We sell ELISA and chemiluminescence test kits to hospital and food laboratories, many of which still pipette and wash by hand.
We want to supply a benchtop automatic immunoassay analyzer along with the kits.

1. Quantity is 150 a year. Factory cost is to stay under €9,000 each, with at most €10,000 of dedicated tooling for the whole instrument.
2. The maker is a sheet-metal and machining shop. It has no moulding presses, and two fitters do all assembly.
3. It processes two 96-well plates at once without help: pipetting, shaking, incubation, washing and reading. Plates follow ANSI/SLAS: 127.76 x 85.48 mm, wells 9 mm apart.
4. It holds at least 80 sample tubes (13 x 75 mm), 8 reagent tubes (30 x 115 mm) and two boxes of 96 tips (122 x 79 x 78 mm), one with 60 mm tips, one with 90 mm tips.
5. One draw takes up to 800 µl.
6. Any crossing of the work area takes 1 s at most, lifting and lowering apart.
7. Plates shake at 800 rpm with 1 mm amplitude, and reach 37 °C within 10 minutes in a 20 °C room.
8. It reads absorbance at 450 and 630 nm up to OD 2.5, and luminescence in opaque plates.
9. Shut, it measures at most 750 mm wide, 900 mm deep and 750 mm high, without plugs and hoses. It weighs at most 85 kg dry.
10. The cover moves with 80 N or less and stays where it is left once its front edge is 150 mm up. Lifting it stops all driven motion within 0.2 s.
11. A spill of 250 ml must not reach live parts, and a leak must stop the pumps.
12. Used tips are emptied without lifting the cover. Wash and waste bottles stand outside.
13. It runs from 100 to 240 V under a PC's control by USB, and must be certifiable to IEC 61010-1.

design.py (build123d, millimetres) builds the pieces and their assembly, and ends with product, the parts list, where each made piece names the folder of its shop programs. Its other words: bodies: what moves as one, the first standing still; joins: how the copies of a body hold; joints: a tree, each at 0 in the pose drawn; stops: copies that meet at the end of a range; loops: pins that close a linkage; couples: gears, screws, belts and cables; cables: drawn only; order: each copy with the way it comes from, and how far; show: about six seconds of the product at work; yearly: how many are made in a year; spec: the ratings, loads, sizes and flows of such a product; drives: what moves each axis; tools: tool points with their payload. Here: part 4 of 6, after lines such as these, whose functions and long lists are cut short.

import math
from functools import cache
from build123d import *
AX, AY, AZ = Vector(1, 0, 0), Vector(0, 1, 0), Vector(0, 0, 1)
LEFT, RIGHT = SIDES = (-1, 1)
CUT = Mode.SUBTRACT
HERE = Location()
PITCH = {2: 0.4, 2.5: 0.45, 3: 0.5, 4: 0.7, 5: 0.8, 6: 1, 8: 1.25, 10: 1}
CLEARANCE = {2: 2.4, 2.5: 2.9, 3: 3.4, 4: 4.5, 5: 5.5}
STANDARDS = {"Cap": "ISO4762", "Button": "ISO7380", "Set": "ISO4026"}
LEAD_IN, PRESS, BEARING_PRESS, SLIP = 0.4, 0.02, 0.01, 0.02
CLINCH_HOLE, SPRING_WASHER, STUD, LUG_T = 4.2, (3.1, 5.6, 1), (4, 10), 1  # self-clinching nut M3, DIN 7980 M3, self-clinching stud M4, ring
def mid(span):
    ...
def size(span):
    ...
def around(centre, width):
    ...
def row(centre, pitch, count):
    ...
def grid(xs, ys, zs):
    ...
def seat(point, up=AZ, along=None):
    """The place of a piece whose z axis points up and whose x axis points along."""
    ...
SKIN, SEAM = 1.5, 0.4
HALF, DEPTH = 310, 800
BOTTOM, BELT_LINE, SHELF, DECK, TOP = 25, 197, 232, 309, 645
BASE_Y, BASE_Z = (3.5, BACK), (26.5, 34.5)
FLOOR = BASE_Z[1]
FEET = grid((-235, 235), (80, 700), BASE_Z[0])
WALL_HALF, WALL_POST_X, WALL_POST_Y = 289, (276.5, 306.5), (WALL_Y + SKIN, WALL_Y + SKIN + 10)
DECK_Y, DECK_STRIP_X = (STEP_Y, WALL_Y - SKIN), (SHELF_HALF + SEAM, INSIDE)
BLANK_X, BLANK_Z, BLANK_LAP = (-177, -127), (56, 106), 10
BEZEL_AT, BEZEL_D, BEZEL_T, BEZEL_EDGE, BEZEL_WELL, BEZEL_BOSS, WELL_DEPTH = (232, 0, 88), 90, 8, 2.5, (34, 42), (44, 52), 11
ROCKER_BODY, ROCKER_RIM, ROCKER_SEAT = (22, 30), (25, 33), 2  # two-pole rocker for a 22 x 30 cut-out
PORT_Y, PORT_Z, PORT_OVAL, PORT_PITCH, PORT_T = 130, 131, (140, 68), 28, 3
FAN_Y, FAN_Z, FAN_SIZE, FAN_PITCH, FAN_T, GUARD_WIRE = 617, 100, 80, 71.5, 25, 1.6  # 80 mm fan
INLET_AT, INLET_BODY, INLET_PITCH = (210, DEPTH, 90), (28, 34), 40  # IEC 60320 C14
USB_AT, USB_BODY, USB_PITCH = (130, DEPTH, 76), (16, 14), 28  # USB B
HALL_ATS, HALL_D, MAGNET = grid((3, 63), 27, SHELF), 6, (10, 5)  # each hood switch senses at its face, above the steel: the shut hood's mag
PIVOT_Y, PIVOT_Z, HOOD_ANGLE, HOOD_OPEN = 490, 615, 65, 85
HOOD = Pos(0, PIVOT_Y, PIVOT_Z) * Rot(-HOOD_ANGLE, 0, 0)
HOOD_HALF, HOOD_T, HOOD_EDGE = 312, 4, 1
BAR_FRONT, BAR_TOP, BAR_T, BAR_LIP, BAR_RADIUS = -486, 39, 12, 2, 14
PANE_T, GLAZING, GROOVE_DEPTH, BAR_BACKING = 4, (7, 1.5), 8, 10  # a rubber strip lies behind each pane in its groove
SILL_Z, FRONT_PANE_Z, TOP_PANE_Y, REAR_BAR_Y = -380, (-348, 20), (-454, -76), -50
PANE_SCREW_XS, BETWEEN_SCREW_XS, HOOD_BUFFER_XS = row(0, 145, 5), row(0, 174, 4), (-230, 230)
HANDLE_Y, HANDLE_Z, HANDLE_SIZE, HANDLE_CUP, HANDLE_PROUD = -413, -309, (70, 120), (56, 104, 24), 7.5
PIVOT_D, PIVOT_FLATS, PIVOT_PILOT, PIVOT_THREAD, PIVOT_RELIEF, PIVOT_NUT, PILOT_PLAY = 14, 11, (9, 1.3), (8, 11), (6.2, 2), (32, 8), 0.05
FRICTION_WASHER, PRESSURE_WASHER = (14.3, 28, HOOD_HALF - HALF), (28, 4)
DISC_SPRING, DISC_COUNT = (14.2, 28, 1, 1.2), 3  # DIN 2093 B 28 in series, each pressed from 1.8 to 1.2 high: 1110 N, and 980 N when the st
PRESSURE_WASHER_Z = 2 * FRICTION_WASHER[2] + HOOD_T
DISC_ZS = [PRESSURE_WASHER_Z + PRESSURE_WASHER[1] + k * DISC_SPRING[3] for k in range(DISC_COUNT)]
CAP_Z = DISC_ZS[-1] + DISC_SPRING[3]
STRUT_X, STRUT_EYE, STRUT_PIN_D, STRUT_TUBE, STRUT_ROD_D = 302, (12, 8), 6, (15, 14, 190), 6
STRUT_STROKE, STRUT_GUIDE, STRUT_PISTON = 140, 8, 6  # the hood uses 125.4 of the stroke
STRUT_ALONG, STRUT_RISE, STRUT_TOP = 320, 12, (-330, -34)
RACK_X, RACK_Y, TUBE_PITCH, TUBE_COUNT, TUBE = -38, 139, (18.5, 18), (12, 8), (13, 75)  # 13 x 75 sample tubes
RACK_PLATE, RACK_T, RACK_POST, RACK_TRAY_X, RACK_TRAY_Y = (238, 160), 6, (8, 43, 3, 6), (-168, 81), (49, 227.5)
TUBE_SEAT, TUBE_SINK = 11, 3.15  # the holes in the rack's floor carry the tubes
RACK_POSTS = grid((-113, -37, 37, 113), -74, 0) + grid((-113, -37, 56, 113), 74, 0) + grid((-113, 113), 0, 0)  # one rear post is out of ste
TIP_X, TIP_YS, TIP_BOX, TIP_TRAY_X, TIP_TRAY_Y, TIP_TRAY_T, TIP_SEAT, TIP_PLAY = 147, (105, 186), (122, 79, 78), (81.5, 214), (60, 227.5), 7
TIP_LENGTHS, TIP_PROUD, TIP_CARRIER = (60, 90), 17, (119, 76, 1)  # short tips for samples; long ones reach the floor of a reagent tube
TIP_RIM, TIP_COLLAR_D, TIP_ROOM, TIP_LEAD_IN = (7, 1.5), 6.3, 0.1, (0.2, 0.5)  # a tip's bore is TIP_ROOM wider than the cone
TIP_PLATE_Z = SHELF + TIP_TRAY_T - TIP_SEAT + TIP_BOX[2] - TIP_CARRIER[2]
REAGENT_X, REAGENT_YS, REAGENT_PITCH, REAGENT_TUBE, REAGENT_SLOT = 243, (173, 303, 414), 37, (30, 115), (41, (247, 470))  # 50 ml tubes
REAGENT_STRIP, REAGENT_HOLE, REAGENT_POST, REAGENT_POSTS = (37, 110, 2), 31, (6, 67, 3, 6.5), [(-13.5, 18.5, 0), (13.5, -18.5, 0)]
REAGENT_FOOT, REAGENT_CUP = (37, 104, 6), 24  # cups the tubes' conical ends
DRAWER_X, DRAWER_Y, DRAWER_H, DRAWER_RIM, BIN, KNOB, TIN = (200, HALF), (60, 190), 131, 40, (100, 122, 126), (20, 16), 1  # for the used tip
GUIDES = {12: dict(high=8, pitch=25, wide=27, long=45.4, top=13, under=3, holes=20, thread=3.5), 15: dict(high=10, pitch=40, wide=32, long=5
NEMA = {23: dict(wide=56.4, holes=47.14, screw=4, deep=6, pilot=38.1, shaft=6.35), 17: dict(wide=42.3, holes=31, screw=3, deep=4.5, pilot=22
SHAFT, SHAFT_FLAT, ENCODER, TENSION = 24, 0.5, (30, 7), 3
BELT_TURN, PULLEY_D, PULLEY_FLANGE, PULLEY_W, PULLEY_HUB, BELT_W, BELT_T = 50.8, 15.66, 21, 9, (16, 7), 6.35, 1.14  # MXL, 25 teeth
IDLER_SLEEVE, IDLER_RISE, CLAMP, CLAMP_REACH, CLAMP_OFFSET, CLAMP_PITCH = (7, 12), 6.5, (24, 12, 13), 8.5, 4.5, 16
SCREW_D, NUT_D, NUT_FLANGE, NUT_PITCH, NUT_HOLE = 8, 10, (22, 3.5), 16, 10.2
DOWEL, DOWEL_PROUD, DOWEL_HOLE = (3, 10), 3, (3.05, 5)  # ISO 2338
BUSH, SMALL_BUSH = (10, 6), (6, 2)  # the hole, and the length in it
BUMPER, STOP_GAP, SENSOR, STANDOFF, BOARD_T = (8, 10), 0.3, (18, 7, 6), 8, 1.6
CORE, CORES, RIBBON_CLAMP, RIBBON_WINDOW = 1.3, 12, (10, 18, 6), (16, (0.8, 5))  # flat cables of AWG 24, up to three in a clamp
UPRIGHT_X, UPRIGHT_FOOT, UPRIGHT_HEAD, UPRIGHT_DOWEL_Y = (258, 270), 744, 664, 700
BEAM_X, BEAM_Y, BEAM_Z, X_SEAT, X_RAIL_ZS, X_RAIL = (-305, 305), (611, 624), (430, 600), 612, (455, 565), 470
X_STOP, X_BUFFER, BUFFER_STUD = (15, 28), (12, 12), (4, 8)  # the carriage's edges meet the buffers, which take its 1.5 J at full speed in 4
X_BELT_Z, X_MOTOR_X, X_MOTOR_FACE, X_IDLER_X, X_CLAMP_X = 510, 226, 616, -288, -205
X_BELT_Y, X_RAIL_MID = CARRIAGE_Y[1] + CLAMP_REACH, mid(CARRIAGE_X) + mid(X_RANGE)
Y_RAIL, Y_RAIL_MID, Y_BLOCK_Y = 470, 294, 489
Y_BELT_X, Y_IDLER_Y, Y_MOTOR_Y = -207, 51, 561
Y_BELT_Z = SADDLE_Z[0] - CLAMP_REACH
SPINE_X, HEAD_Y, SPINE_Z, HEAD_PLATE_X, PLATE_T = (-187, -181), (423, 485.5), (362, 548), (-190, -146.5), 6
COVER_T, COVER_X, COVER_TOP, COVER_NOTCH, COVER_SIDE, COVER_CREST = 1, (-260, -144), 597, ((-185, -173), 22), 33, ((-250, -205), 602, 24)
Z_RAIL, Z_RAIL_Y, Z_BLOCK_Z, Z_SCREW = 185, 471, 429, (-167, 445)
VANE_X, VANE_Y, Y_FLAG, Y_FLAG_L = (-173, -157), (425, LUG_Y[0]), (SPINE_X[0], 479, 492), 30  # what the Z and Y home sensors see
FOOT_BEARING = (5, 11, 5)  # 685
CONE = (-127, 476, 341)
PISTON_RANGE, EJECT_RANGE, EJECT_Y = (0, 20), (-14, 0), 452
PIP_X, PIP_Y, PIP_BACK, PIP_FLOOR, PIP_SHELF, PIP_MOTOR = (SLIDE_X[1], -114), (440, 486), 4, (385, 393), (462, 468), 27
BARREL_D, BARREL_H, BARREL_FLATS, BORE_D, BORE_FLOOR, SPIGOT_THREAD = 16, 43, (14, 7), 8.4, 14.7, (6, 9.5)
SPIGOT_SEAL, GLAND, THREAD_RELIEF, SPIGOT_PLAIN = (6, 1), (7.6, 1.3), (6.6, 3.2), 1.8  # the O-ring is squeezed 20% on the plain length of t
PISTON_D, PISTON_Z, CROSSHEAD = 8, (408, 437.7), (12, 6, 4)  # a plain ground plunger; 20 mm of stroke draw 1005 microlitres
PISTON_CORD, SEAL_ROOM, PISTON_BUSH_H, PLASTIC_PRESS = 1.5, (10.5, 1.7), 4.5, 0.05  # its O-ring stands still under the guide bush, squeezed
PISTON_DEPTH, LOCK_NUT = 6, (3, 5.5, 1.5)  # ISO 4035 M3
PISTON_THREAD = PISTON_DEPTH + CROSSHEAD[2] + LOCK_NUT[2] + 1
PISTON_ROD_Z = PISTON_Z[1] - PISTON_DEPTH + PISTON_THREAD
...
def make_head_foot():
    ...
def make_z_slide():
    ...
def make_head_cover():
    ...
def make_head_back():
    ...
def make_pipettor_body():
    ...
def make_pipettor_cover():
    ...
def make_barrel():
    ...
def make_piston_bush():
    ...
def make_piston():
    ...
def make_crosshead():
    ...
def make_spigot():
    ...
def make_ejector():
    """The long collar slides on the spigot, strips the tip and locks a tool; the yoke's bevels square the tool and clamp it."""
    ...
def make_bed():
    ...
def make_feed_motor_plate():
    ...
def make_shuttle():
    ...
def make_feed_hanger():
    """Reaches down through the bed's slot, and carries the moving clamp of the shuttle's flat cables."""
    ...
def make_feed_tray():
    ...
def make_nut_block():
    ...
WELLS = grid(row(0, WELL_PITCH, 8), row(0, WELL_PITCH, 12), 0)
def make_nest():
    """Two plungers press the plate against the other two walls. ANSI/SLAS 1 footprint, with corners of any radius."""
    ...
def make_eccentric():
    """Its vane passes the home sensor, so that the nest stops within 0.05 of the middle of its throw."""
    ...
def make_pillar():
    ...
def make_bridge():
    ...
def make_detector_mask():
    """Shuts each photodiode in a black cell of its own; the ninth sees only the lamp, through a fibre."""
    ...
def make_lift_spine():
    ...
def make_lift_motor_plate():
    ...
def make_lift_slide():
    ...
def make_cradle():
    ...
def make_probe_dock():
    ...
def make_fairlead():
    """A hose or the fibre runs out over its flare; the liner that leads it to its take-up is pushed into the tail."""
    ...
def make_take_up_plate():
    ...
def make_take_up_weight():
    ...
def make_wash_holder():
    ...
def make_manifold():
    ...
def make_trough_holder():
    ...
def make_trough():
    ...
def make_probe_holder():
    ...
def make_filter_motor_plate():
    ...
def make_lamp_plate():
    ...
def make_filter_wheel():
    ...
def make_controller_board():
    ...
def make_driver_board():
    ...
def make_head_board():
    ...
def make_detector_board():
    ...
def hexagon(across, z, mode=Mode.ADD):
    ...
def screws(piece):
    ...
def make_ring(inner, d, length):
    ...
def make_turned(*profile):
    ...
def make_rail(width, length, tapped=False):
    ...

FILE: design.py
@cache
def make_guide_block(width):
    guide, play = GUIDES[width], 0.03
    w, h, wide = width / 2 + play, guide["high"], guide["wide"] / 2
    half = [(w, h + 0.3), (w, h - 1.5), (w - 1, h - 2.1), (w - 1, h - 2.9), (w, h - 3.5), (w, guide["under"]), (wide, guide["under"]), (wide, guide["top"])]
    with BuildPart() as part:
        prism(half + [(-y, z) for y, z in reversed(half)], AX, around(0, guide["long"]))
        drill(3, square(guide["holes"], guide["top"]), -AZ, guide["thread"])
    return part.part


@cache
def make_stator(frame, length, encoder=False):
    """A stepper's case; its face is at z = 0. Size 8 is a linear stepper, held by two screws through it."""
    motor = NEMA[frame]
    w, c = motor["wide"] / 2, motor["wide"] / 14
    with BuildPart() as part:
        prism([(w, c - w), (w, w - c), (w - c, w), (c - w, w), (-w, w - c), (-w, c - w), (c - w, -w), (w - c, -w)], AZ, (-length, 0))
        rods(motor["pilot"], [(0, 0, 0)], AZ, 1.5)
        if encoder:
            rods(ENCODER[0], [(0, 0, -length)], -AZ, ENCODER[1])
        if frame == 8:
            drill(motor["shaft"] + 0.06, [(0, 0, -length)], AZ, length + 1.5)
            drill(motor["screw"] + 0.2, PIP_MOTOR_SCREWS.points, AZ, length)
        else:
            drill(motor["shaft"] + 0.06, [(0, 0, 2 - length)], AZ, length)
            drill(motor["wide"] / 2 + 0.4, [(0, 0, 5.9 - length)], AZ, length - 11.8)
            drill(motor["screw"], square(motor["holes"]), -AZ, motor["deep"])
    return part.part


@cache
def make_rotor(frame, length, screw=0, journal=0):
    """A stepper's rotor with a flatted shaft, or with a lead screw of that length."""
    motor = NEMA[frame]
    d, core = motor["shaft"], motor["wide"] / 2
    end = [(d, 2), (SCREW_D, 2), (SCREW_D, screw - journal), (d - SLIP, screw - journal), (d - SLIP, screw)] if journal else [(d, 2), (SCREW_D, 2), (SCREW_D, screw)] if screw else [(d, SHAFT - 0.3), (d - 0.6, SHAFT)]
    with BuildPart() as part:
        spun([(0, 2.5 - length), (d, 2.5 - length), (d, 6 - length), (core, 6 - length), (core, -6), (d, -6), *end, (0, screw or SHAFT)])
        if not screw:
            block((d / 2 - SHAFT_FLAT, d), around(0, d), (5, SHAFT), CUT)
    return part.part


def make_lead_nut():
    d, t = NUT_FLANGE
    with BuildPart() as part:
        spun([(SCREW_D + 0.08, -t), (d, -t), (d, 0), (NUT_D, 0), (NUT_D, 10), (SCREW_D + 0.08, 10)])
        drill(3, grid(around(0, NUT_PITCH), 0, 0), -AZ, t)
    return part.part


def make_motor_rod(reach, thread, stroke):
    """A linear stepper's screw, from its M3 end at z = 0 up through the motor to a stop ring."""
    d, top = NEMA[8]["shaft"], reach + PIP_MOTOR + stroke + STOP_GAP
    return make_turned((0, -thread), (3, -thread), (3, 0), (d, 0), (d, top), (d + 2, top), (d + 2, top + 1.5), (0, top + 1.5))


def belt_wheel(inner, low):
    w = PULLEY_W / 2
    spun([(inner, low), *([(PULLEY_HUB[0], low), (PULLEY_HUB[0], -w)] if low < -w else []), (PULLEY_FLANGE, -w), (PULLEY_FLANGE, 1 - w), (PULLEY_D, 1 - w), (PULLEY_D, w - 1), (PULLEY_FLANGE, w - 1), (PULLEY_FLANGE, w), (inner, w)])


def make_pulley(shaft):
    with BuildPart() as part:
        belt_wheel(shaft + SLIP, -PULLEY_W / 2 - PULLEY_HUB[1])
        drill(3, [(0, 0, -(PULLEY_W + PULLEY_HUB[1]) / 2)], AX, PULLEY_HUB[0] / 2)
    return part.part


def make_idler_wheel():
    with BuildPart() as part:
        belt_wheel(IDLER_SLEEVE[0] + 0.06, -PULLEY_W / 2)
        drill(IDLER_SLEEVE[0] + 3.1, [(0, 0, -2.05)], AZ, 4.1)
    return part.part


def make_idler_sleeve():
    d, low, high = IDLER_SLEEVE[0], -IDLER_RISE, IDLER_SLEEVE[1] - IDLER_RISE
    return make_turned((4.1, low), (d, low), (d, -2), (d + 3, -2), (d + 3, 2), (d, 2), (d, high), (4.1, high))


def make_belt(centres):
    with BuildPart() as part:
        with BuildSketch():
            SlotCenterToCenter(centres, PULLEY_D + 2 * BELT_T)
            SlotCenterToCenter(centres, PULLEY_D, mode=CUT)
        extrude(amount=BELT_W / 2, both=True)
    return part.part


def make_belt_clamp():
    long, wide, high = CLAMP
    with BuildPart() as part:
        block(around(0, long), (-3.5, wide - 3.5), (0, high))
        block(around(0, long), around(0, BELT_T), (CLAMP_REACH - BELT_W / 2, high), CUT)
        drill(3, grid(around(0, CLAMP_PITCH), CLAMP_OFFSET, 0), AZ, 8)
    return part.part


def make_sensor():
    long, wide, high = SENSOR
    with BuildPart() as part:
        block(around(0, long), around(0, wide), (0, 2), r=1)
        block((-1, long / 2), around(0, wide), (0, high), r=1)
        drill(3.2, SENSOR_SCREWS["x"].points, -AZ, 2)
    return part.part


def make_standoff(length, across=5.5, thread=3):
    with BuildPart() as part:
        hexagon(across, (0, length))
        rods(thread, [(0, 0, 0)], -AZ, thread + 2.5)
        drill(thread, [(0, 0, length)], -AZ, 2 * thread)
    return part.part


def make_ribbon_clamp():
    (long, wide, high), (window, z) = RIBBON_CLAMP, RIBBON_WINDOW
    with BuildPart() as part:
        block(around(0, long), around(0, wide), (0, high), r=1)
        block(around(0, long), around(0, window), z, CUT)
    return part.part


def make_plunger():
    d, long, ball = PLUNGER
    with BuildPart() as part:
        spun([(0, -long), *eased(d, -long, 0), (0, 0)])
        drill(ball, [(0, 0, 0)], -AZ, ball)
        hexagon(2, (-long, 2 - long), CUT)
    return part.part


def make_plunger_ball():
    with BuildPart() as part:
        with Locations((0, 0, NEST_PLAY - PLUNGER[2] / 2)):
            Sphere(PLUNGER[2] / 2)
    return part.part


def make_elbow():
    (d, high, reach), (thread, deep), z = ELBOW, ELBOW_THREAD, HOSE_Z - MANIFOLD_Z[1]
    with BuildPart() as part:
        spun([(0, -deep), (thread, -deep), (thread, 0), (d, 0), (d, high), (0, high)])
        rods(4, [(0, 0, z)], AY, reach)
        drill(2.6, [(0, 0, -deep)], AZ, deep + z + 1.5)
        drill(2.5, [(0, 0, z)], AY, reach)
    return part.part


def make_disc_spring():
    inner, d, t, high = DISC_SPRING
    return make_turned((d, 0), (d, t), (inner, high), (inner, high - t))


def make_glazing_strip():
    with BuildPart() as part:
        block(around(0, 2 * HOOD_HALF - 1), around(0, GLAZING[0]), (0, GLAZING[1]))
    return part.part


def make_strut_tube():
    d, start, end = STRUT_TUBE
    guide = end - STRUT_GUIDE
    floor = guide - STRUT_PISTON - STRUT_STROKE
    with BuildPart() as part:
        spun([(0, 4), (7, 4), (7, start), (d, start), (d, end), (STRUT_ROD_D + 0.08, end), (STRUT_ROD_D + 0.08, guide), (d - 3, guide), (d - 3, floor), (0, floor)])
        strut_eye(0)
    return part.part


def strut_eye(z):
    d, wide = STRUT_EYE
    rods(d, [(0.1 - wide / 2, 0, z)], AX, wide - 0.2)
    drill(STRUT_PIN_D + 0.08, [(-wide, 0, z)], AX, 2 * wide)


def make_strut_rod():
    """Its eye is at z = 0; the piston meets the tube's end when the hood is wide open."""
    d, _, end = STRUT_TUBE
    piston = end - STRUT_GUIDE - STRUT_OPEN
    with BuildPart() as part:
        spun([(0, piston - STRUT_PISTON), (d - 3.08, piston - STRUT_PISTON), (d - 3.08, piston), (STRUT_ROD_D, piston), (STRUT_ROD_D, -16), (7.5, -16), (7.5, -4), (0, -4)])
        strut_eye(0)
    return part.part


def make_shoulder_screw():
    with BuildPart() as part:
        spun([(0, -5), (5, -5), (5, 0), (STRUT_PIN_D, 0), (STRUT_PIN_D, STRUT_EYE[1]), (10, STRUT_EYE[1]), (10, STRUT_EYE[1] + 4), (0, STRUT_EYE[1] + 4)])
        hexagon(3, (STRUT_EYE[1] + 1.5, STRUT_EYE[1] + 4), CUT)
    return part.part


def barbs(half, long, z, mode=Mode.ADD):
    """Two catches at x = +-half, which spring out under a panel whose back is at z."""
    for side in SIDES:
        prism([(side * (half - 0.5), z), (side * (half + 0.6), z), (side * (half - 0.5), z - 5)], AY, around(0, long))


def make_handle():
    """A recessed pull: fingers go in at +x and under the arched grip."""
    (wide, long), (cup_w, cup_l, deep) = HANDLE_SIZE, HANDLE_CUP
    with BuildPart() as part:
        block(around(0, wide), around(0, long), (0, 3), r=6)
        with BuildSketch(Plane.YZ.offset(4 - wide / 2)):
            with BuildLine():
                arch = ThreePointArc((4 - long / 2, 3), (0, HANDLE_PROUD), (long / 2 - 4, 3))
                Line(arch @ 1, arch @ 0)
            make_face()
        extrude(amount=wide - 26)
        block(around(0, cup_w), around(0, cup_l), (-deep, 0), r=6)
        barbs(cup_w / 2, 30, -HOOD_T)
        block(around(0, cup_w - 4), around(0, cup_l - 4), (2 - deep, 0.5), CUT, r=4)
        block((wide / 2 - 22, cup_w / 2 - 2), around(0, cup_l - 12), (0, 3), CUT)
    return part.part


def make_rocker():
    (wide, long), (rim_w, rim_l) = ROCKER_BODY, ROCKER_RIM
    with BuildPart() as part:
        block(around(0, wide), around(0, long), (-18, 0), r=2)
        block(around(0, rim_w), around(0, rim_l), (0, 2), r=1)
        prism([(2 - long / 2, 2), (long / 2 - 2, 2), (long / 2 - 2, 7), (0, 3.5), (2 - long / 2, 3)], AX, around(0, wide - 3))
        barbs(wide / 2, 10, -ROCKER_SEAT)
        for x, y, _ in square(11):
            block(around(x, 6.3), around(y, 0.8), (-26, -18))
    return part.part


def make_socket(body, pitch, deep, mouth):
    with BuildPart() as part:
        block(around(0, pitch + 10), around(0, body[1] + 4), (0, 3), r=4)
        block(around(0, body[0]), around(0, body[1]), (-deep, 0), r=1.5)
        block(around(0, mouth[0]), around(0, mouth[1]), (-10, 3), CUT, r=1)
        drill(CLEARANCE[3], grid(around(0, pitch), 0, 0), AZ, 3)
    return part.part


def make_fan():
    with BuildPart() as part:
        block(around(0, FAN_SIZE), around(0, FAN_SIZE), (-FAN_T, 0), r=4)
        drill(FAN_SIZE - 4, [(0, 0, 0)], -AZ, FAN_T)
        rods(32, [(0, 0, -2)], -AZ, FAN_T - 2)
        with PolarLocations(0, 4, 45):
            with Locations((FAN_SIZE / 4, 0, 1 - FAN_T)):
                Box(FAN_SIZE / 2, 4, 2)
        with PolarLocations(25, 7):
            with Locations((0, 0, -11)):
                Box(22, 20, 1.2, rotation=(35, 0, 0))
        drill(4, square(FAN_PITCH), -AZ, FAN_T)
    return part.part


def make_fan_guard():
    reach = FAN_PITCH / math.sqrt(2)
    with BuildPart() as part:
        for d in row(50, 13, 5):
            spun([(d - GUARD_WIRE, 1), (d + GUARD_WIRE, 1), (d + GUARD_WIRE, 1 + GUARD_WIRE), (d - GUARD_WIRE, 1 + GUARD_WIRE)])
        with PolarLocations(0, 2, 45, 180):
            with Locations((0, 0, GUARD_WIRE / 2)):
                Box(2 * reach, 2 * GUARD_WIRE, GUARD_WIRE)
        rods(8, square(FAN_PITCH), AZ, GUARD_WIRE)
        drill(CLEARANCE[4], square(FAN_PITCH), AZ, GUARD_WIRE)
    return part.part


def make_coupling():
    with BuildPart() as part:
        spun([(3, -20), (5, -20), (5, -9), (10, -9), (10, 0), (12, 0), (12, 9), (7, 9), (7, 15), (3, 15)])
        hexagon(15, (0, 4))
        drill(3, [(0, 0, 0)], AZ, 4)
    return part.part


def make_pump(long, high, motor):
    with BuildPart() as part:
        block((-20, 20), around(0, PUMP_PITCH + 12), (0, 4), r=4)
        block((-20, long - 20), (-18, 18), (4, high), r=3)
        rods(motor, [(long - 20, 0, 28)], AX, motor + 10)
        rods(5, grid(-20, (-9, 9), 52), -AX, 12)
        clear(PUMP_SCREWS, own=True)
    return part.part


def make_valve():
    with BuildPart() as part:
        block((-10, 10), around(0, VALVE_PITCH + 9), (0, 3), r=3)
        block((-10, 10), (-10, 10), (3, 30))
        rods(19, [(0, 0, 30)], AZ, 28)
        rods(5, [(-20, 0, 23)], AX, 40)
        clear(VALVE_SCREWS, own=True)
    return part.part


def make_unit(box, holes, d):
    """A closed unit that is screwed on from below."""
    with BuildPart() as part:
        block(around(0, box[0]), around(0, box[1]), (0, box[2]), r=2)
        drill(d, holes, AZ, 6)
    return part.part


PSU_THREADS, PMT_THREADS = grid(around(0, PSU_HOLES[0]), around(0, PSU_HOLES[1]), 0), grid(0, around(0, 50), 0)


def make_lamp():
    with BuildPart() as part:
        block((-26, 26), (-16, 16), (0, 3), r=5)
        rods(28, [(0, 0, 0)], AZ, 38)
        for z in row(22, 6, 5):
            rods(33, [(0, 0, z)], AZ, 2)
        drill(FILTER[0], [(0, 0, 0)], AZ, 12)
        clear(LAMP_SCREWS, own=True)
    return part.part


def make_lens_bar():
    long, wide, high = LENS_BAR
    with BuildPart() as part:
        block(around(0, long), around(0, wide), (0, high), r=3)
        rods(FERRULE_D, [(0, 0, 0)], -AZ, 20)
        drill(5, grid(row(0, WELL_PITCH, 8), 0, high), -AZ, 1)
        clear(LENS_SCREWS, own=True, sunk=high)
    return part.part


def make_heater():
    with BuildPart() as part:
        block(around(0, NEST[0] - 6), around(0, NEST[1] - 8), (-0.8, 0), r=4)
        for x in row(0, WELL_PITCH, 8):
            block(around(x, LIGHT_HOLE + 0.5), around(0, 12 * WELL_PITCH), (-0.8, 0), CUT)
    return part.part


def make_microplate():
    wide, long, high = PLATE
    with BuildPart() as part:
        block(around(0, wide), around(0, long), (0, 2.4), r=3.2)
        block(around(0, wide - 3), around(0, long - 3), (0, high), r=3)
        drill(WELL[0], [(x, y, high) for x, y, _ in WELLS], -AZ, WELL[1])
    return part.part


def make_tube(d, length):
    return make_turned((0, 0), (0.5 * d, 0), (d, 0.35 * d), (d, length), (d - 2, length), (d - 2, 0.4 * d), (0.45 * d, 1), (0, 1))


def make_tip_box():
    wide, long, high = TIP_BOX
    with BuildPart() as part:
        block(around(0, wide), around(0, long), (0, high), r=4)
        block(around(0, wide), around(0, long), around(high / 2, 1.5), CUT)
        block(around(0, wide - 2), around(0, long - 2), around(high / 2, 1.5), r=3)
        block(around(0, wide - 6), around(0, long - 6), (2, high), CUT, r=2)
        block(around(0, TIP_CARRIER[0] + 0.1), around(0, TIP_CARRIER[1] + 0.1), (high - TIP_CARRIER[2], high), CUT, r=3)
    return part.part


def make_tips(length):
    """96 tips in their carrier plate. A tip's rim stops on the spigot's shoulder, and the cone's O-ring seals in its plain taper. They are drawn solid below it"""
    places, end, (tip_d, root_d), (rim, rim_h), (wide, long, t) = [(y, x, 0) for x, y, _ in WELLS], TIP_PROUD - length, CONE_DS, TIP_RIM, TIP_CARRIER
    (wider, lead_h), taper = TIP_LEAD_IN, CONE_H - CONE_NOSE[1]
    mouth = [(root_d + TIP_ROOM + wider, TIP_PROUD), (root_d + TIP_ROOM - (root_d - tip_d) * lead_h / taper, TIP_PROUD - lead_h), (tip_d + TIP_ROOM, TIP_PROUD - taper), (tip_d, TIP_PROUD - CONE_H - 1), (0, TIP_PROUD - CONE_H - 1)]
    with BuildPart() as tip:
        spun([(0, end), (1, end), (5.5, end + 41), (5.5, t), (TIP_COLLAR_D, t), (TIP_COLLAR_D, TIP_PROUD - rim_h), (rim, TIP_PROUD - rim_h), (rim, TIP_PROUD), *mouth])
    with BuildPart() as part:
        block(around(0, wide), around(0, long), (0, t), r=3)
        with Locations(places):
            add(tip.part)
    return part.part


def make_tip_bin():
    wide, long, high = BIN
    with BuildPart() as part:
        block(around(0, wide), around(0, long), (0, high), r=6)
        block(around(0, wide - 3), around(0, long - 3), (1.5, high), CUT, r=4.5)
    return part.part


def make_knob():
    d, high = KNOB
    return make_turned((4, 0), (d / 2, 0), (d / 2, high - 7), *eased(d, high - 5, high, 1.5), (0, high), (0, high - 7), (4, high - 7))


def make_lens():
    d, edge, middle = LENS
    with BuildPart() as part:
        with BuildSketch(Plane.XZ) as section:
            with BuildLine():
                Polyline((0, middle), (0, 0), (d / 2, 0), (d / 2, edge))
                TangentArc((0, middle), (d / 2, edge), tangent=(1, 0))
            make_face()
        revolve(section.sketch, Axis.Z)
    return part.part


def make_probe():
    with BuildPart() as part:
        spun([(0, 0), *eased(PROBE_D, 0, size(PROBE_Z)), (0, size(PROBE_Z))])
        rods(FIBRE_D, [(0, 0, FIBRE_Z - PROBE_Z[0])], AY, PROBE_STUB)
    return part.part


def make_probe_seal():
    d, long, lip = PROBE_SEAL
    return make_turned((PROBE_D, 0), (WELL[0] + 0.4, -lip), (d, -lip), (d, long - lip), (PROBE_D, long - lip))


def make_o_ring(inner, cord):
    with BuildPart() as part:
        Torus((inner + cord) / 2, cord / 2)
    return part.part


def make_bush(hole, length):
    d, inner = hole + 0.1, hole - 2
    return make_turned((inner, -length), (d, -length), (d, 0), (hole + 2, 0), (hole + 2, 2), (inner, 2))


def make_nut(d, across, high):
    with BuildPart() as part:
        hexagon(across, (0, high))
        drill(d, [(0, 0, 0)], AZ, high)
    return part.part


if __name__ == "__main__":
    block_12, idler_wheel, idler_sleeve, belt_clamp, lead_nut = make_guide_block(12), make_idler_wheel(), make_idler_sleeve(), make_belt_clamp(), make_lead_nut()
    handle, strut_plate_, shoulder_screw = make_handle(), make_strut_plate(), make_shoulder_screw()
    pivots = [seat((side * HALF, PIVOT_Y, PIVOT_Z), AX * side) for side in SIDES]

    discs = [Pos(0, 0, z + DISC_SPRING[3]) * Rot(180, 0, 0) if k % 2 else Pos(0, 0, z) for k, z in enumerate(DISC_ZS)]
    buffer = make_turned((0, -BUFFER_STUD[1]), (BUFFER_STUD[0], -BUFFER_STUD[1]), (BUFFER_STUD[0], 0), (X_BUFFER[0], 0), X_BUFFER, (0, X_BUFFER[1]))
    bumper = make_turned((0, -5), (3, -5), (3, 0), (BUMPER[0], 0), (BUMPER[0], BUMPER[1]), (0, BUMPER[1]))
    magnet = make_turned((0, 0), (MAGNET[0], 0), MAGNET, (0, MAGNET[1]))
    strips = [*(seat((0, GROOVE_Y[0] + PANE_T, z), AY) for z in FRONT_STRIP_ZS), *(Pos(0, y, GROOVE_Z[0]) for y in TOP_STRIP_YS)]

    def placed(places, piece):
        return [(at if isinstance(at, Location) else Pos(*at)) * piece for at in places]

    assembly = Compound(children=[
        HERE * make_base_plate(),  # Base plate-1
        *placed(FEET, make_turned((0, -BASE_Z[0]), (34, -BASE_Z[0]), (40, 0), (8, 0), (8, size(BASE_Z)), (0, size(BASE_Z)))),  # Foot
        *placed([(x, y, FLOOR) for x, y, _ in POST_POINTS], make_post()),  # Post
        *placed([Pos(side * mid(WALL_POST_X), mid(WALL_POST_Y), 0) * Rot(0, 0, 90 - 90 * side) for side in SIDES], make_wall_post()),  # Wall post
        HERE * make_left_side_rail(),  # Left side rail-1
        HERE * make_right_side_rail(),  # Right side rail-1
        HERE * make_left_cheek(),  # Left cheek-1
        HERE * make_right_cheek(),  # Right cheek-1
        HERE * make_front_panel(),  # Front panel-1
        seat((mid(BLANK_X), SKIN, mid(BLANK_Z)), AY) * make_blank(),  # Blank-1
        HERE * make_shelf(),  # Shelf-1
        HERE * make_deck(),  # Deck-1
        *placed(grid(around(0, 2 * mid(DECK_STRIP_X)), 0, 0), make_deck_strip()),  # Deck strip
        HERE * make_wall(),  # Wall-1
        HERE * make_top_cover(),  # Top cover-1
        HERE * make_rear_panel(),  # Rear panel-1
        HERE * make_left_panel(),  # Left panel-1
        HERE * make_fan_panel(),  # Fan panel-1
        HERE * make_right_panel(),  # Right panel-1
        HERE * make_port_bracket(),  # Port bracket-1
        *placed(PORTS[1:], make_coupling()),  # Coupling
        PORTS[0] * make_coupling(),  # Level socket-1
        *placed([at * Pos(0, 0, -PORT_T - 5) for at in PORTS], make_nut(10, 16, 5)),  # Port nut
        BEZEL * make_bezel(),  # Bezel-1
        HERE * make_switch_shield(),  # Switch shield-1
        BEZEL * Pos(0, 0, BEZEL_T - WELL_DEPTH) * make_rocker(),  # Mains switch-1
        INLET * make_socket(INLET_BODY, INLET_PITCH, 45, (24, 16)),  # Mains inlet-1
        USB * make_socket(USB_BODY, USB_PITCH, 22, (9, 8)),  # USB socket-1
        FAN * Pos(0, 0, -SKIN) * make_fan(),  # Fan-1
        FAN * make_fan_guard(),  # Fan guard-1
        *placed(HALL_ATS, make_turned((0, -26), (HALL_D, -26), (HALL_D, 0), (HALL_D + 2, 0), (HALL_D + 2, 0.8), (0, 0.8))),  # Hood switch
        *placed([(x, y, z - SKIN - 3.2) for x, y, z in HALL_ATS], make_nut(HALL_D, 10, 3.2)),  # Hood switch nut
        *placed([HOOD * Pos(x, 0, 0) for x in (-HOOD_HALF - HOOD_T, HOOD_HALF)], make_hood_side()),  # Hood side
        HOOD * make_sill_bar(),  # Sill bar-1
        HOOD * make_brow_bar(),  # Brow bar-1
        HOOD * make_rear_bar(),  # Rear bar-1
        HOOD * seat((0, GROOVE_Y[0], mid(FRONT_PANE_Z)), AY) * make_front_pane(),  # Front pane-1
        HOOD * Pos(0, mid(TOP_PANE_Y), GROOVE_Z[1] - PANE_T) * make_top_pane(),  # Top pane-1
        *placed([HOOD * at for at in strips], make_glazing_strip()),  # Glazing strip
        *placed([HOOD * seat((side * (HOOD_HALF + HOOD_T), HANDLE_Y, HANDLE_Z), AX * side, -AY) for side in SIDES], handle),  # Handle
        *placed([HOOD * seat((x, BAR_FRONT + BAR_T / 2, SILL_Z), -AZ) for x in HOOD_BUFFER_XS], make_turned((0, 0), (8, 0), (8, 3), (0, 3))),  # Hood buffer
        *placed([HOOD * seat((x, BAR_BACK, SILL_Z + 7), AY) for x, _, _ in HALL_ATS], magnet),  # Hood magnet
        *placed(pivots, make_pivot_pin()),  # Pivot pin
        *placed([at * Pos(0, 0, -SKIN - PIVOT_NUT[1]) for at in pivots], make_pivot_nut()),  # Pivot nut
        *placed([at * Pos(0, 0, z) for z in (0, PRESSURE_WASHER_Z - FRICTION_WASHER[2]) for at in pivots], make_ring(*FRICTION_WASHER)),  # Friction washer
        *placed([at * Pos(0, 0, PRESSURE_WASHER_Z) for at in pivots], make_pressure_washer()),  # Pressure washer
        *placed([at * disc for disc in discs for at in pivots], make_disc_spring()),  # Disc spring
        *placed([at * Pos(0, 0, CAP_Z) for at in pivots], make_pivot_cap()),  # Pivot cap
        *placed(STRUT_FEET, make_strut_foot()),  # Strut foot
        *placed([HOOD * seat((side * HOOD_HALF, *STRUT_TOP), -AX * side, AZ) for side in SIDES], strut_plate_),  # Strut plate
        *placed([HOOD * seat((side * (HOOD_HALF + HOOD_T), *STRUT_TOP), AX * side, AZ) for side in SIDES], make_strut_cap()),  # Strut cap
        *placed(STRUTS, make_strut_tube()),  # Strut tube
        *placed([at * Pos(0, 0, STRUT_DRAWN) for at in STRUTS], make_strut_rod()),  # Strut rod
        *placed([seat(STRUT_LOW + AX * side * (STRUT_X - STRUT_EYE[1] / 2), AX * side) for side in SIDES], shoulder_screw),  # Strut pin
        *placed([seat(strut_top(HOOD_ANGLE) + AX * side * (STRUT_X + STRUT_EYE[1] / 2), -AX * side) for side in SIDES], shoulder_screw),  # Strut pin
        HERE * make_rack_tray(),  # Rack tray-1
        RACK * make_rack_floor(),  # Rack floor-1
        RACK * Pos(0, 0, RACK_T + RACK_POST[1]) * make_rack_top(),  # Rack top-1
        *placed([RACK * Pos(x, y, RACK_T) for x, y, _ in RACK_POSTS], make_rack_post()),  # Rack post
        *placed([RACK * Pos(x, y, RACK_T - TUBE_SINK) for x, y, _ in TUBES], make_tube(*TUBE)),  # Sample tube
        *placed(REAGENT_RACKS, make_reagent_foot()),  # Reagent foot
        *placed([at * Pos(0, 0, REAGENT_FOOT[2] + REAGENT_POST[1]) for at in REAGENT_RACKS], make_reagent_strip()),  # Reagent strip
        *placed([at * Pos(x, y, REAGENT_FOOT[2]) for at in REAGENT_RACKS for x, y, _ in REAGENT_POSTS], make_reagent_post()),  # Reagent post
        *placed([at * Pos(0, y, 0) for at in REAGENT_RACKS[1:] for y in row(0, REAGENT_PITCH, 3)], make_tube(*REAGENT_TUBE)),  # Reagent tube
        HERE * make_tip_tray(),  # Tip tray-1
        *placed(grid(TIP_X, TIP_YS, SHELF + TIP_TRAY_T - TIP_SEAT), make_tip_box()),  # Tip box
        Pos(TIP_X, TIP_YS[0], TIP_PLATE_Z) * make_tips(TIP_LENGTHS[0]),  # Short tips-1
        Pos(TIP_X, TIP_YS[1], TIP_PLATE_Z) * make_tips(TIP_LENGTHS[1]),  # Long tips-1
        HERE * make_tip_chute(),  # Tip chute-1
        Pos(mid(DRAWER_X), mid(DRAWER_Y), FLOOR + SKIN) * make_tip_bin(),  # Tip bin-1
        HERE * make_bin_drawer(),  # Bin drawer-1
        seat(KNOB_SCREW.points[0], AX) * Pos(0, 0, SKIN) * make_knob(),  # Knob-1
        seat((DRAWER_X[0], mid(DRAWER_Y), FLOOR + DRAWER_RIM / 2), -AX) * magnet,  # Drawer magnet-1
        HERE * make_bin_housing(),  # Bin housing-1
        *placed(grid(around(0, 2 * mid(UPRIGHT_X)), 0, 0), make_upright()),  # Upright
        HERE * make_x_beam(),  # X beam-1
        HERE * make_light_baffle(),  # Light baffle-1
        HERE * make_cable_hanger(),  # Cable hanger-1
        HERE * make_cable_tray(),  # Cable tray-1
        *placed(RIBBON_CLAMPS.values(), make_ribbon_clamp()),  # Ribbon clamp
        *placed(X_RAILS, make_rail(15, X_RAIL)),  # X rail
        *placed(X_BLOCKS, make_guide_block(15)),  # X block
        *placed(X_STOPS, make_x_stop()),  # X stop
        *placed(X_BUFFERS, buffer),  # X buffer
        X_MOTOR * make_stator(23, 56, True),  # X stator-1
        X_MOTOR * make_rotor(23, 56),  # X rotor-1
        X_PULLEY * make_pulley(NEMA[23]["shaft"]),  # X pulley-1
        seat(((X_IDLER_X + X_MOTOR_X) / 2, X_BELT_Y, X_BELT_Z), AY) * make_belt(X_MOTOR_X - X_IDLER_X),  # X belt-1
        *placed([X_IDLER, Y_IDLER], idler_sleeve),  # Idler sleeve
        *placed([X_IDLER, Y_IDLER], idler_wheel),  # Idler wheel
        *placed([X_CLAMP, Y_CLAMP], belt_clamp),  # Belt clamp
        HERE * make_x_carriage(),  # X carriage-1
        HERE * make_arm(),  # Arm-1
        HERE * make_cable_channel(),  # Cable channel-1
        HERE * make_idler_block(),  # Idler block-1
        HERE * make_idler_cap(),  # Idler cap-1
        HERE * make_y_motor_plate(),  # Y motor plate-1
        Y_RAIL_AT * make_rail(12, Y_RAIL),  # Y rail-1
        Y_BLOCK * block_12,  # Y block-1
        Y_MOTOR * make_stator(17, 40, True),  # Y stator-1
        Y_MOTOR * make_rotor(17, 40),  # Y rotor-1
        Y_PULLEY * make_pulley(NEMA[17]["shaft"]),  # Y pulley-1
        seat((Y_BELT_X, (Y_IDLER_Y + Y_MOTOR_Y) / 2, Y_BELT_Z), AZ, AY) * make_belt(Y_MOTOR_Y - Y_IDLER_Y),  # Y belt-1
        HERE * make_saddle(),  # Saddle-1
        *placed(Y_BUFFERS, buffer),  # Y buffer
        HERE * make_spine(),  # Spine-1
        seat(Y_FLAG, -AX) * make_standoff(Y_FLAG_L),  # Home flag-1
        HERE * make_z_motor_plate(),  # Z motor plate-1
        HERE * make_head_foot(),  # Head foot-1
        HERE * make_head_cover(),  # Head cover-1
        HERE * make_head_back(),  # Head back-1
        HEAD_BOARD_SEAT * make_head_board(),  # Head board-1
        Z_RAIL_AT * make_rail(12, Z_RAIL),  # Z rail-1
        Z_BLOCK * block_12,  # Z block-1
        Z_MOTOR * make_stator(17, 34, True),  # Z stator-1
        Z_MOTOR * make_rotor(17, 34, size(SPINE_Z) + 2 * PLATE_T, PLATE_T + 1),  # Z screw-1
        Z_NUT * lead_nut,  # Z nut-1
        Z_BEARING * make_ring(FOOT_BEARING[0], 6.9, FOOT_BEARING[2]),  # Z bearing inner-1
        Z_BEARING * make_ring(6.95, *FOOT_BEARING[1:]),  # Z bearing outer-1
        HERE * make_z_slide(),  # Z slide-1
        HERE * make_pipettor_body(),  # Pipettor body-1
        HERE * make_pipettor_cover(),  # Pipettor cover-1
        Pos(*CONE[:2], PIP_FLOOR[1]) * make_barrel(),  # Barrel-1
        Pos(*CONE) * make_spigot(),  # Spigot-1
        Pos(*CONE[:2], PIP_FLOOR[1] + GLAND[1] / 2) * make_o_ring(*SPIGOT_SEAL),  # Spigot seal-1
        Pos(*CONE) * Pos(0, 0, TIP_SEAL_Z) * make_o_ring(*TIP_SEAL),  # Tip seal-1
        seat(PRESSURE_PORT, -AY) * make_turned((0, -4.5), (3, -4.5), (3, 0), (9, 0), (9, 10), (0, 10)),  # Pressure sensor-1
        Pos(*CONE[:2], PISTON_Z[0]) * make_piston(),  # Piston-1
        Pos(*CONE[:2], PIP_FLOOR[1] + BARREL_H - PISTON_BUSH_H - SEAL_ROOM[1] / 2) * make_o_ring(PISTON_D, PISTON_CORD),  # Piston seal-1
        Pos(*CONE[:2], PIP_FLOOR[1] + BARREL_H - PISTON_BUSH_H) * make_piston_bush(),  # Piston bush-1
        Pos(*CONE[:2], PISTON_Z[1]) * make_crosshead(),  # Crosshead-1
        PIP_MOTORS[0] * make_stator(8, PIP_MOTOR),  # Piston motor-1
        Pos(*CONE[:2], PISTON_ROD_Z) * make_motor_rod(PIP_SHELF[1] - PISTON_ROD_Z, PISTON_THREAD, 0),  # Piston rod-1
        Pos(*CONE[:2], PISTON_Z[1] + CROSSHEAD[2]) * make_nut(*LOCK_NUT),  # Piston nut-1
        PIP_MOTORS[1] * make_stator(8, PIP_MOTOR),  # Ejector motor-1
        Pos(CONE[0], EJECT_Y, GUIDE_TOP) * make_motor_rod(PIP_SHELF[1] - GUIDE_TOP, EJECT_THREAD, size(EJECT_RANGE)),  # Ejector rod-1
        HERE * make_ejector(),  # Ejector-1
        HERE * make_bed(),  # Bed-1
        *placed(FEED_RAILS, make_rail(12, FEED_RAIL)),  # Feed rail
        *placed(FEED_BLOCKS, block_12),  # Feed block
        HERE * make_feed_motor_plate(),  # Feed motor plate-1
        FEED_MOTOR * make_stator(17, 40),  # Feed stator-1
        FEED_MOTOR * make_rotor(17, 40, FEED_SCREW),  # Feed screw-1
        FEED_NUT * lead_nut,  # Feed nut-1
        HERE * make_nut_block(),  # Nut block-1
        HERE * make_shuttle(),  # Shuttle-1
        HERE * make_feed_hanger(),  # Feed hanger-1
        HERE * make_feed_tray(),  # Feed tray-1
        *placed(SHAKE_GUIDES, make_rail(12, SHAKE_RAIL, True)),  # Shaker rail
        *placed(SHAKE_GUIDES, block_12),  # Shaker block
        *placed(SHAKE_MOTORS, make_stator(11, 32)),  # Shaker stator
        *placed(SHAKE_MOTORS, make_rotor(11, 32)),  # Shaker rotor
        *placed(CRANKS, make_eccentric()),  # Eccentric
        *placed(ROLLERS, make_ring(ROLLER[0], 12.7, ROLLER[2])),  # Roller inner
        *placed(ROLLERS, make_ring(12.75, *ROLLER[1:])),  # Roller outer
        *placed(STATIONS, make_nest()),  # Nest
        *placed([station * at for station in STATIONS for at in PLUNGERS], make_plunger()),  # Plunger
        *placed([station * at for station in STATIONS for at in PLUNGERS], make_plunger_ball()),  # Plunger ball
        *placed([at * Pos(0, 0, NEST_Z[0]) for at in STATIONS], make_heater()),  # Heater
        *placed([at * Pos(0, 0, NEST_FLOOR) for at in STATIONS], make_microplate()),  # Microplate
        *placed(LENS_BARS, make_lens_bar()),  # Lens bar
        *placed([(x, y, BED_Z[1]) for x, y, _ in PILLARS], make_pillar()),  # Pillar
        HERE * make_bridge(),  # Bridge-1
        *placed(LENSES, make_lens()),  # Collecting lens
        *placed(MASKS, make_detector_mask()),  # Detector mask
        *placed(DETECTORS, make_detector_board()),  # Detector board
        HERE * make_lift_spine(),  # Lift spine-1
        HERE * make_lift_motor_plate(),  # Lift motor plate-1
        LIFT_RAIL_AT * make_rail(12, LIFT_RAIL, True),  # Lift rail-1
        LIFT_BLOCK * block_12,  # Lift block-1
        LIFT_MOTOR * make_stator(17, 34),  # Lift stator-1
        LIFT_MOTOR * make_rotor(17, 34, 60),  # Lift screw-1
        LIFT_NUT * lead_nut,  # Lift nut-1
        HERE * make_lift_slide(),  # Lift slide-1
        HERE * make_cradle(),  # Cradle-1
        HERE * make_wash_holder(),  # Wash holder-1
        HERE * make_manifold(),  # Manifold-1
        *placed(grid(row(0, WELL_PITCH, 8), NEEDLES[0][1], NEEDLES[0][2][0]), make_ring(0.6, NEEDLES[0][0], size(NEEDLES[0][2]))),  # Dispense needle
        *placed(grid(row(0, WELL_PITCH, 8), NEEDLES[1][1], NEEDLES[1][2][0]), make_ring(0.9, NEEDLES[1][0], size(NEEDLES[1][2]))),  # Suction needle
        *placed(ELBOWS, make_elbow()),  # Hose barb
        *placed(sum(DOWELS.values(), []), make_turned((0, 0), *eased(DOWEL[0], 0, DOWEL[1], 0.3), (0, DOWEL[1]))),  # Dowel
        HERE * make_trough_holder(),  # Trough holder-1
        HERE * make_trough(),  # Trough-1
        HERE * make_probe_dock(),  # Probe dock-1
        HERE * make_probe_holder(),  # Probe holder-1
        Pos(PROBE_X, PROBE_Y, PROBE_Z[0]) * make_probe(),  # Probe-1
        Pos(PROBE_X, PROBE_Y, PROBE_Z[0]) * make_probe_seal(),  # Probe seal-1
        *placed(sum(FAIRLEADS.values(), []), make_fairlead()),  # Fairlead
        *placed(TAKE_UPS, make_take_up_plate()),  # Take-up plate
        *placed(WEIGHTS, make_take_up_weight()),  # Take-up weight
        *placed([at * seat((0, 0, WEIGHT_SINK), -AZ) for at in WEIGHTS], shoulder_screw),  # Weight pin
        Pos(*PMT_AT, FLOOR) * make_unit(PMT, PMT_THREADS, 3),  # Photomultiplier-1
        HERE * make_filter_motor_plate(),  # Filter motor plate-1
        HERE * make_lamp_plate(),  # Lamp plate-1
        FILTER_MOTOR * make_stator(17, 34),  # Filter stator-1
        FILTER_MOTOR * make_rotor(17, 34),  # Filter rotor-1
        WHEEL_AT * make_filter_wheel(),  # Filter wheel-1
        *placed([WHEEL_AT * at * Pos(0, 0, z) for at, z in zip(FILTER_SEATS, (NEUTRAL_T, 0))], make_turned((0, 0), (FILTER[0], 0), FILTER, (0, FILTER[1]))),  # Filter
        WHEEL_AT * FILTER_SEATS[1] * Pos(0, 0, FILTER[1]) * make_turned((0, 0), (FILTER[0], 0), (FILTER[0], NEUTRAL_T), (0, NEUTRAL_T)),  # Neutral filter-1
        LAMP * make_lamp(),  # Lamp-1

        FERRULE * make_turned((0, -size(MOTOR_PLATE_Y)), (10, -size(MOTOR_PLATE_Y)), (10, 0), (13, 0), (13, 20), (0, 20)),  # Fibre ferrule-1
        HERE * make_drip_tray(),  # Drip tray-1
        HERE * make_side_tray(),  # Side tray-1
        HERE * make_spill_pan(),  # Spill pan-1
        *placed([(x, y, FLOOR) for x, y, _ in PAN_SCREWS.points], make_standoff(*PAN_POST)),  # Pan post
        *placed(LEAK_ATS.values(), make_turned((0, 0), (LEAK_SENSOR[0], 0), LEAK_SENSOR, (0, LEAK_SENSOR[1]))),  # Leak sensor
        PUMPS[0] * make_pump(*PUMP_SIZES[0]),  # Pump-1
        PUMPS[1] * make_pump(*PUMP_SIZES[1]),  # Suction pump-1
        *placed(VALVES, make_valve()),  # Valve
        Pos(*PSU_AT, FLOOR) * make_unit(PSU, PSU_THREADS, 4),  # Power supply-1
        *placed([EARTH_AT, BOND_AT, *(at * Pos(0, 0, SKIN) for at in EARTH_STUDS.values())], make_ring(4.3, 9, LUG_T)),  # Earth lug
        *placed(EARTH_STUDS.values(), make_turned((0, 0), (STUD[0], 0), (STUD[0], STUD[1] - 0.5), (STUD[0] - 0.9, STUD[1]), (0, STUD[1]))),  # Earth stud
        *placed([at * Pos(0, 0, SKIN + LUG_T) for at in EARTH_STUDS.values()], make_nut(STUD[0], 7, 3.2)),  # Earth nut
        *placed(sum(CLINCH_NUTS.values(), []), make_turned((3, -0.9), (CLINCH_HOLE, -0.9), (CLINCH_HOLE, 0), (6.3, 0), (6.3, 1.5), (3, 1.5))),  # Clinch nut
        *placed(sum(WASHER_SEATS.values(), []), make_ring(*SPRING_WASHER)),  # Spring washer
        CONTROLLER_SEAT * make_controller_board(),  # Controller board-1
        *placed(DRIVER_SEATS, make_driver_board()),  # Driver board
        *placed([*(station * Pos(*HEATER_WAY[:2], SHUTTLE_Z[1]) for station in STATIONS), *(at * Pos(*p) for at in TAKE_UPS for p in TAKE_UP_HOLES)], make_bush(*BUSH)),  # Cable bush
        seat((PIP_X[1] + COVER_T, mid(PIP_Y), PIP_WAY), AX) * make_bush(*SMALL_BUSH),  # Small bush-1
        *placed(standoff_feet(CONTROLLER_SCREWS, DRIVER_SCREWS, HEAD_BOARD_SCREWS), make_standoff(STANDOFF)),  # Standoff
        *placed(SENSORS.values(), make_sensor()),  # Home sensor
        *placed([*FEED_BUMPERS, LIFT_BUMPER], bumper),  # Bumper
        *screws("Button screw M3x5"),  # Button screw M3x5
        *screws("Button screw M3x6"),  # Button screw M3x6
        *screws("Button screw M3x8"),  # Button screw M3x8
        *screws("Button screw M3x10"),  # Button screw M3x10
        *screws("Button screw M3x12"),  # Button screw M3x12
        *screws("Button screw M4x6"),  # Button screw M4x6
        *screws("Button screw M4x8"),  # Button screw M4x8
        *screws("Button screw M4x10"),  # Button screw M4x10
        *screws("Button screw M4x12"),  # Button screw M4x12
        *screws("Button screw M4x14"),  # Button screw M4x14
        *screws("Button screw M4x16"),  # Button screw M4x16
        *screws("Button screw M4x20"),  # Button screw M4x20
        *screws("Button screw M5x16"),  # Button screw M5x16
        *screws("Cap screw M2x30"),  # Cap screw M2x30
        *screws("Cap screw M2.5x10"),  # Cap screw M2.5x10
        *screws("Cap screw M3x8"),  # Cap screw M3x8
        *screws("Cap screw M3x10"),  # Cap screw M3x10
        *screws("Cap screw M3x12"),  # Cap screw M3x12
        *screws("Cap screw M3x14"),  # Cap screw M3x14
        *screws("Cap screw M3x16"),  # Cap screw M3x16
        *screws("Cap screw M3x20"),  # Cap screw M3x20
        *screws("Cap screw M3x35"),  # Cap screw M3x35
        *screws("Cap screw M4x8"),  # Cap screw M4x8
        *screws("Cap screw M4x10"),  # Cap screw M4x10
        *screws("Cap screw M4x12"),  # Cap screw M4x12
        *screws("Cap screw M4x14"),  # Cap screw M4x14
        *screws("Cap screw M4x16"),  # Cap screw M4x16
        *screws("Cap screw M4x22"),  # Cap screw M4x22
        *screws("Cap screw M5x20"),  # Cap screw M5x20
        *screws("Cap screw M5x25"),  # Cap screw M5x25
        *screws("Set screw M3x5"),  # Set screw M3x5
        *screws("Set screw M5x10"),  # Set screw M5x10
    ])


# ---- The product
def copies(*kinds):
    """Names of copies: a piece with one copy, (piece, count), or a group of screws."""
    names = []
    for kind in kinds:
        names += kind.names if isinstance(kind, Screws) else [f"{kind[0]}-{k + 1}" for k in range(kind[1])] if isinstance(kind, tuple) else [kind if kind[-1].isdigit() or kind[0] == "@" else f"{kind}-1"]
    return names


def put(way, travel, *kinds):
    return [{"put": copies(*kinds), "from": list(way), "travel": travel}]


def lead(moves, *kinds):
    return [{"put": copies(*kinds), "path": [list(move) for move in moves]}]


def start(kind):
    return [{"put": copies(kind)}]


def fit(*groups):
    steps = []
    for group in groups:
        ways = {}
        for name, at in zip(group.names, group.seats):
            ways.setdefault(tuple(round(v, 4) + 0 for v in at.z_axis.direction), []).append(name)
        steps += [{"put": names, "from": list(way), "travel": group.length + 1} for way, names in ways.items()]
    return steps


def aside(name, *steps):
    return [{"group": name, "steps": sum(steps, [])}]


def female(d, points, way, depth):
    return [{"male": False, "d": d, "pitch": PITCH[d], "from": list(p), "to": list(Vector(p) + way * depth)} for p in points]


def male(d, z0, z1):
    return [{"male": True, "d": d, "pitch": PITCH[d], "from": [0, 0, z0], "to": [0, 0, z1]}]


def made(material, finish, *names, **more):
    return {name: {"folder": name.lower().replace(" ", "_").replace("-", "_"), "material": material, "finish": finish, **more} for name in names}


def bought(what, finish, material, grams, threads=None, **more):
    return {"bought": what, "finish": finish, "material": material, "grams": grams, **({"threads": threads} if threads else {}), **more}


def guide(name, width, length, tapped=False):
    what, sizes = f"linear guide MGN{width}H x {length}", GUIDES[width]
    return {
        f"{name} rail": bought(what, "steel", "bearing steel 100Cr6", round(length * (0.65 if width == 12 else 1.06)), female(3, grid(rail_holes(width, length), 0, 0), AZ, sizes["high"]) if tapped else None),
        f"{name} block": bought(what, "steel", "bearing steel 100Cr6", 54 if width == 12 else 92, female(3, square(sizes["holes"], sizes["top"]), -AZ, sizes["thread"])),
    }


def stepper(name, frame, what, grams, screw_grams=0):
    motor = NEMA[frame]
    pieces = {f"{name} stator": bought(what, "#202020 paint", "electrical steel M400-50A", round(0.8 * grams), female(motor["screw"], square(motor["holes"]), -AZ, motor["deep"]))}
    pieces[f"{name} screw" if screw_grams else f"{name} rotor"] = bought(what, "stainless steel", "stainless steel 303", round(0.2 * grams) + screw_grams)
    if screw_grams:
        pieces[f"{name} nut"] = bought(what, "brass", "brass C360", 12, female(3, grid(around(0, NUT_PITCH), 0, 0), -AZ, NUT_FLANGE[1]))
    return pieces


WHITE, BLACK, ANODISED, ALU, STEEL, STAINLESS, ACETAL = "#eeeef0 paint", "#161616 paint", "#161616 anodised", "aluminium 6061-T6", "steel DC01", "stainless steel 303", "acetal (POM)"
PULLEY_THREAD = female(3, [(2.5, 0, -(PULLEY_W + PULLEY_HUB[1]) / 2)], AX, PULLEY_HUB[0] / 2 - 2.5)
LINEAR_STEPPER, GAS_SPRING, IDLER = "linear actuator, size 8 stepper 24 V 0.5 A, 40 N, {}", f"gas spring 6/15, 140 N, stroke {STRUT_STROKE}, {STRUT_OPEN:.0f} between the eyes, damped", "idler pulley MXL 25 teeth with ball bearings"
BALL_PLUNGER = "ball spring plunger M4 x 9, 4 to 10 N"
pieces = {
    **made(STEEL, WHITE, "Left side rail", "Right side rail", "Left cheek", "Right cheek", "Front panel", "Blank", "Shelf", "Deck", "Deck strip", "Wall", "Top cover", "Rear panel", "Left panel", "Fan panel", "Right panel", "Bin drawer"),
    **made(ALU, "aluminium", "Base plate", "Post", "Pillar", "Rack post", "Reagent post", "Strut foot", "Strut plate"),
    **made(ALU, WHITE, "Wall post", "Tip chute"),
    **made(ALU, ANODISED, "Upright", "X beam", "X stop", "X carriage", "Arm", "Idler block", "Idler cap", "Y motor plate", "Saddle", "Spine", "Z motor plate", "Head foot", "Z slide", "Pipettor body"),
    **made(ALU, ANODISED, "Bed", "Feed motor plate", "Nut block", "Shuttle", "Nest", "Bridge", "Lift spine", "Lift motor plate", "Lift slide", "Cradle", "Wash holder"),
    **made(ALU, ANODISED, "Probe dock", "Probe holder", "Filter motor plate", "Lamp plate", "Filter wheel", "Bezel", "Tip tray", "Trough holder", "Barrel"),
    **made("aluminium 5052-H32", ANODISED, "Port bracket", "Light baffle"),
    **made("aluminium 5052-H32", BLACK, "Cable hanger", "Cable tray", "Cable channel", "Feed hanger", "Feed tray", "Head cover", "Head back", "Pipettor cover", "Strut cap"),
    **made("aluminium 6063-T6", "aluminium", "Sill bar", "Brow bar", "Rear bar"),
    **made("stainless steel 304", "stainless steel", "Bin housing", "Reagent strip", "Switch shield", "Take-up plate", "Pressure washer"),
    **made(STAINLESS, "stainless steel", "Pivot pin", "Pivot nut", "Pivot cap", "Piston", "Spigot", "Eccentric", "Take-up weight"),
    **made(ACETAL, "black plastic", "Crosshead", "Piston bush", "Fairlead", "Detector mask"),
    **made(ACETAL, "white plastic", "Ejector", "Trough"),
    **made("PVC", "white plastic", "Manifold", "Drip tray", "Side tray"),
    **made(ALU, ANODISED, "Hood side"),
    **made("ABS", "white plastic", "Spill pan"),
    **made("acrylic", "black plastic", "Rack tray", "Rack floor", "Rack top", "Reagent foot"),
    **made("acrylic", "#1f2133 plastic", "Front pane", "Top pane"),  # dark smoked
    **made("FR4", "green", "Controller board", "Driver board", "Head board"),
    **made("FR4", "black plastic", "Detector board"),
    **{group.piece: {"bought": f"{STANDARDS[group.kind]} M{group.d}x{group.length}", "finish": "stainless steel"} for group in Screws.groups},
    **guide("X", 15, X_RAIL), **guide("Y", 12, Y_RAIL), **guide("Z", 12, Z_RAIL), **guide("Feed", 12, FEED_RAIL), **guide("Shaker", 12, SHAKE_RAIL, True), **guide("Lift", 12, LIFT_RAIL, True),
    **stepper("X", 23, "stepper motor NEMA 23, 1.0 N m, 4 A, 1.2 mH, with tapped flange and encoder", 720),
    **stepper("Y", 17, "stepper motor NEMA 17, 0.42 N m, 2 A, 2.5 mH, with encoder", 300),
    **stepper("Z", 17, "stepper motor NEMA 17, 0.28 N m, 2 A, 1.5 mH, with encoder, lead screw 8 x 15 and anti-backlash nut of 0.025 N m drag", 240, 65),
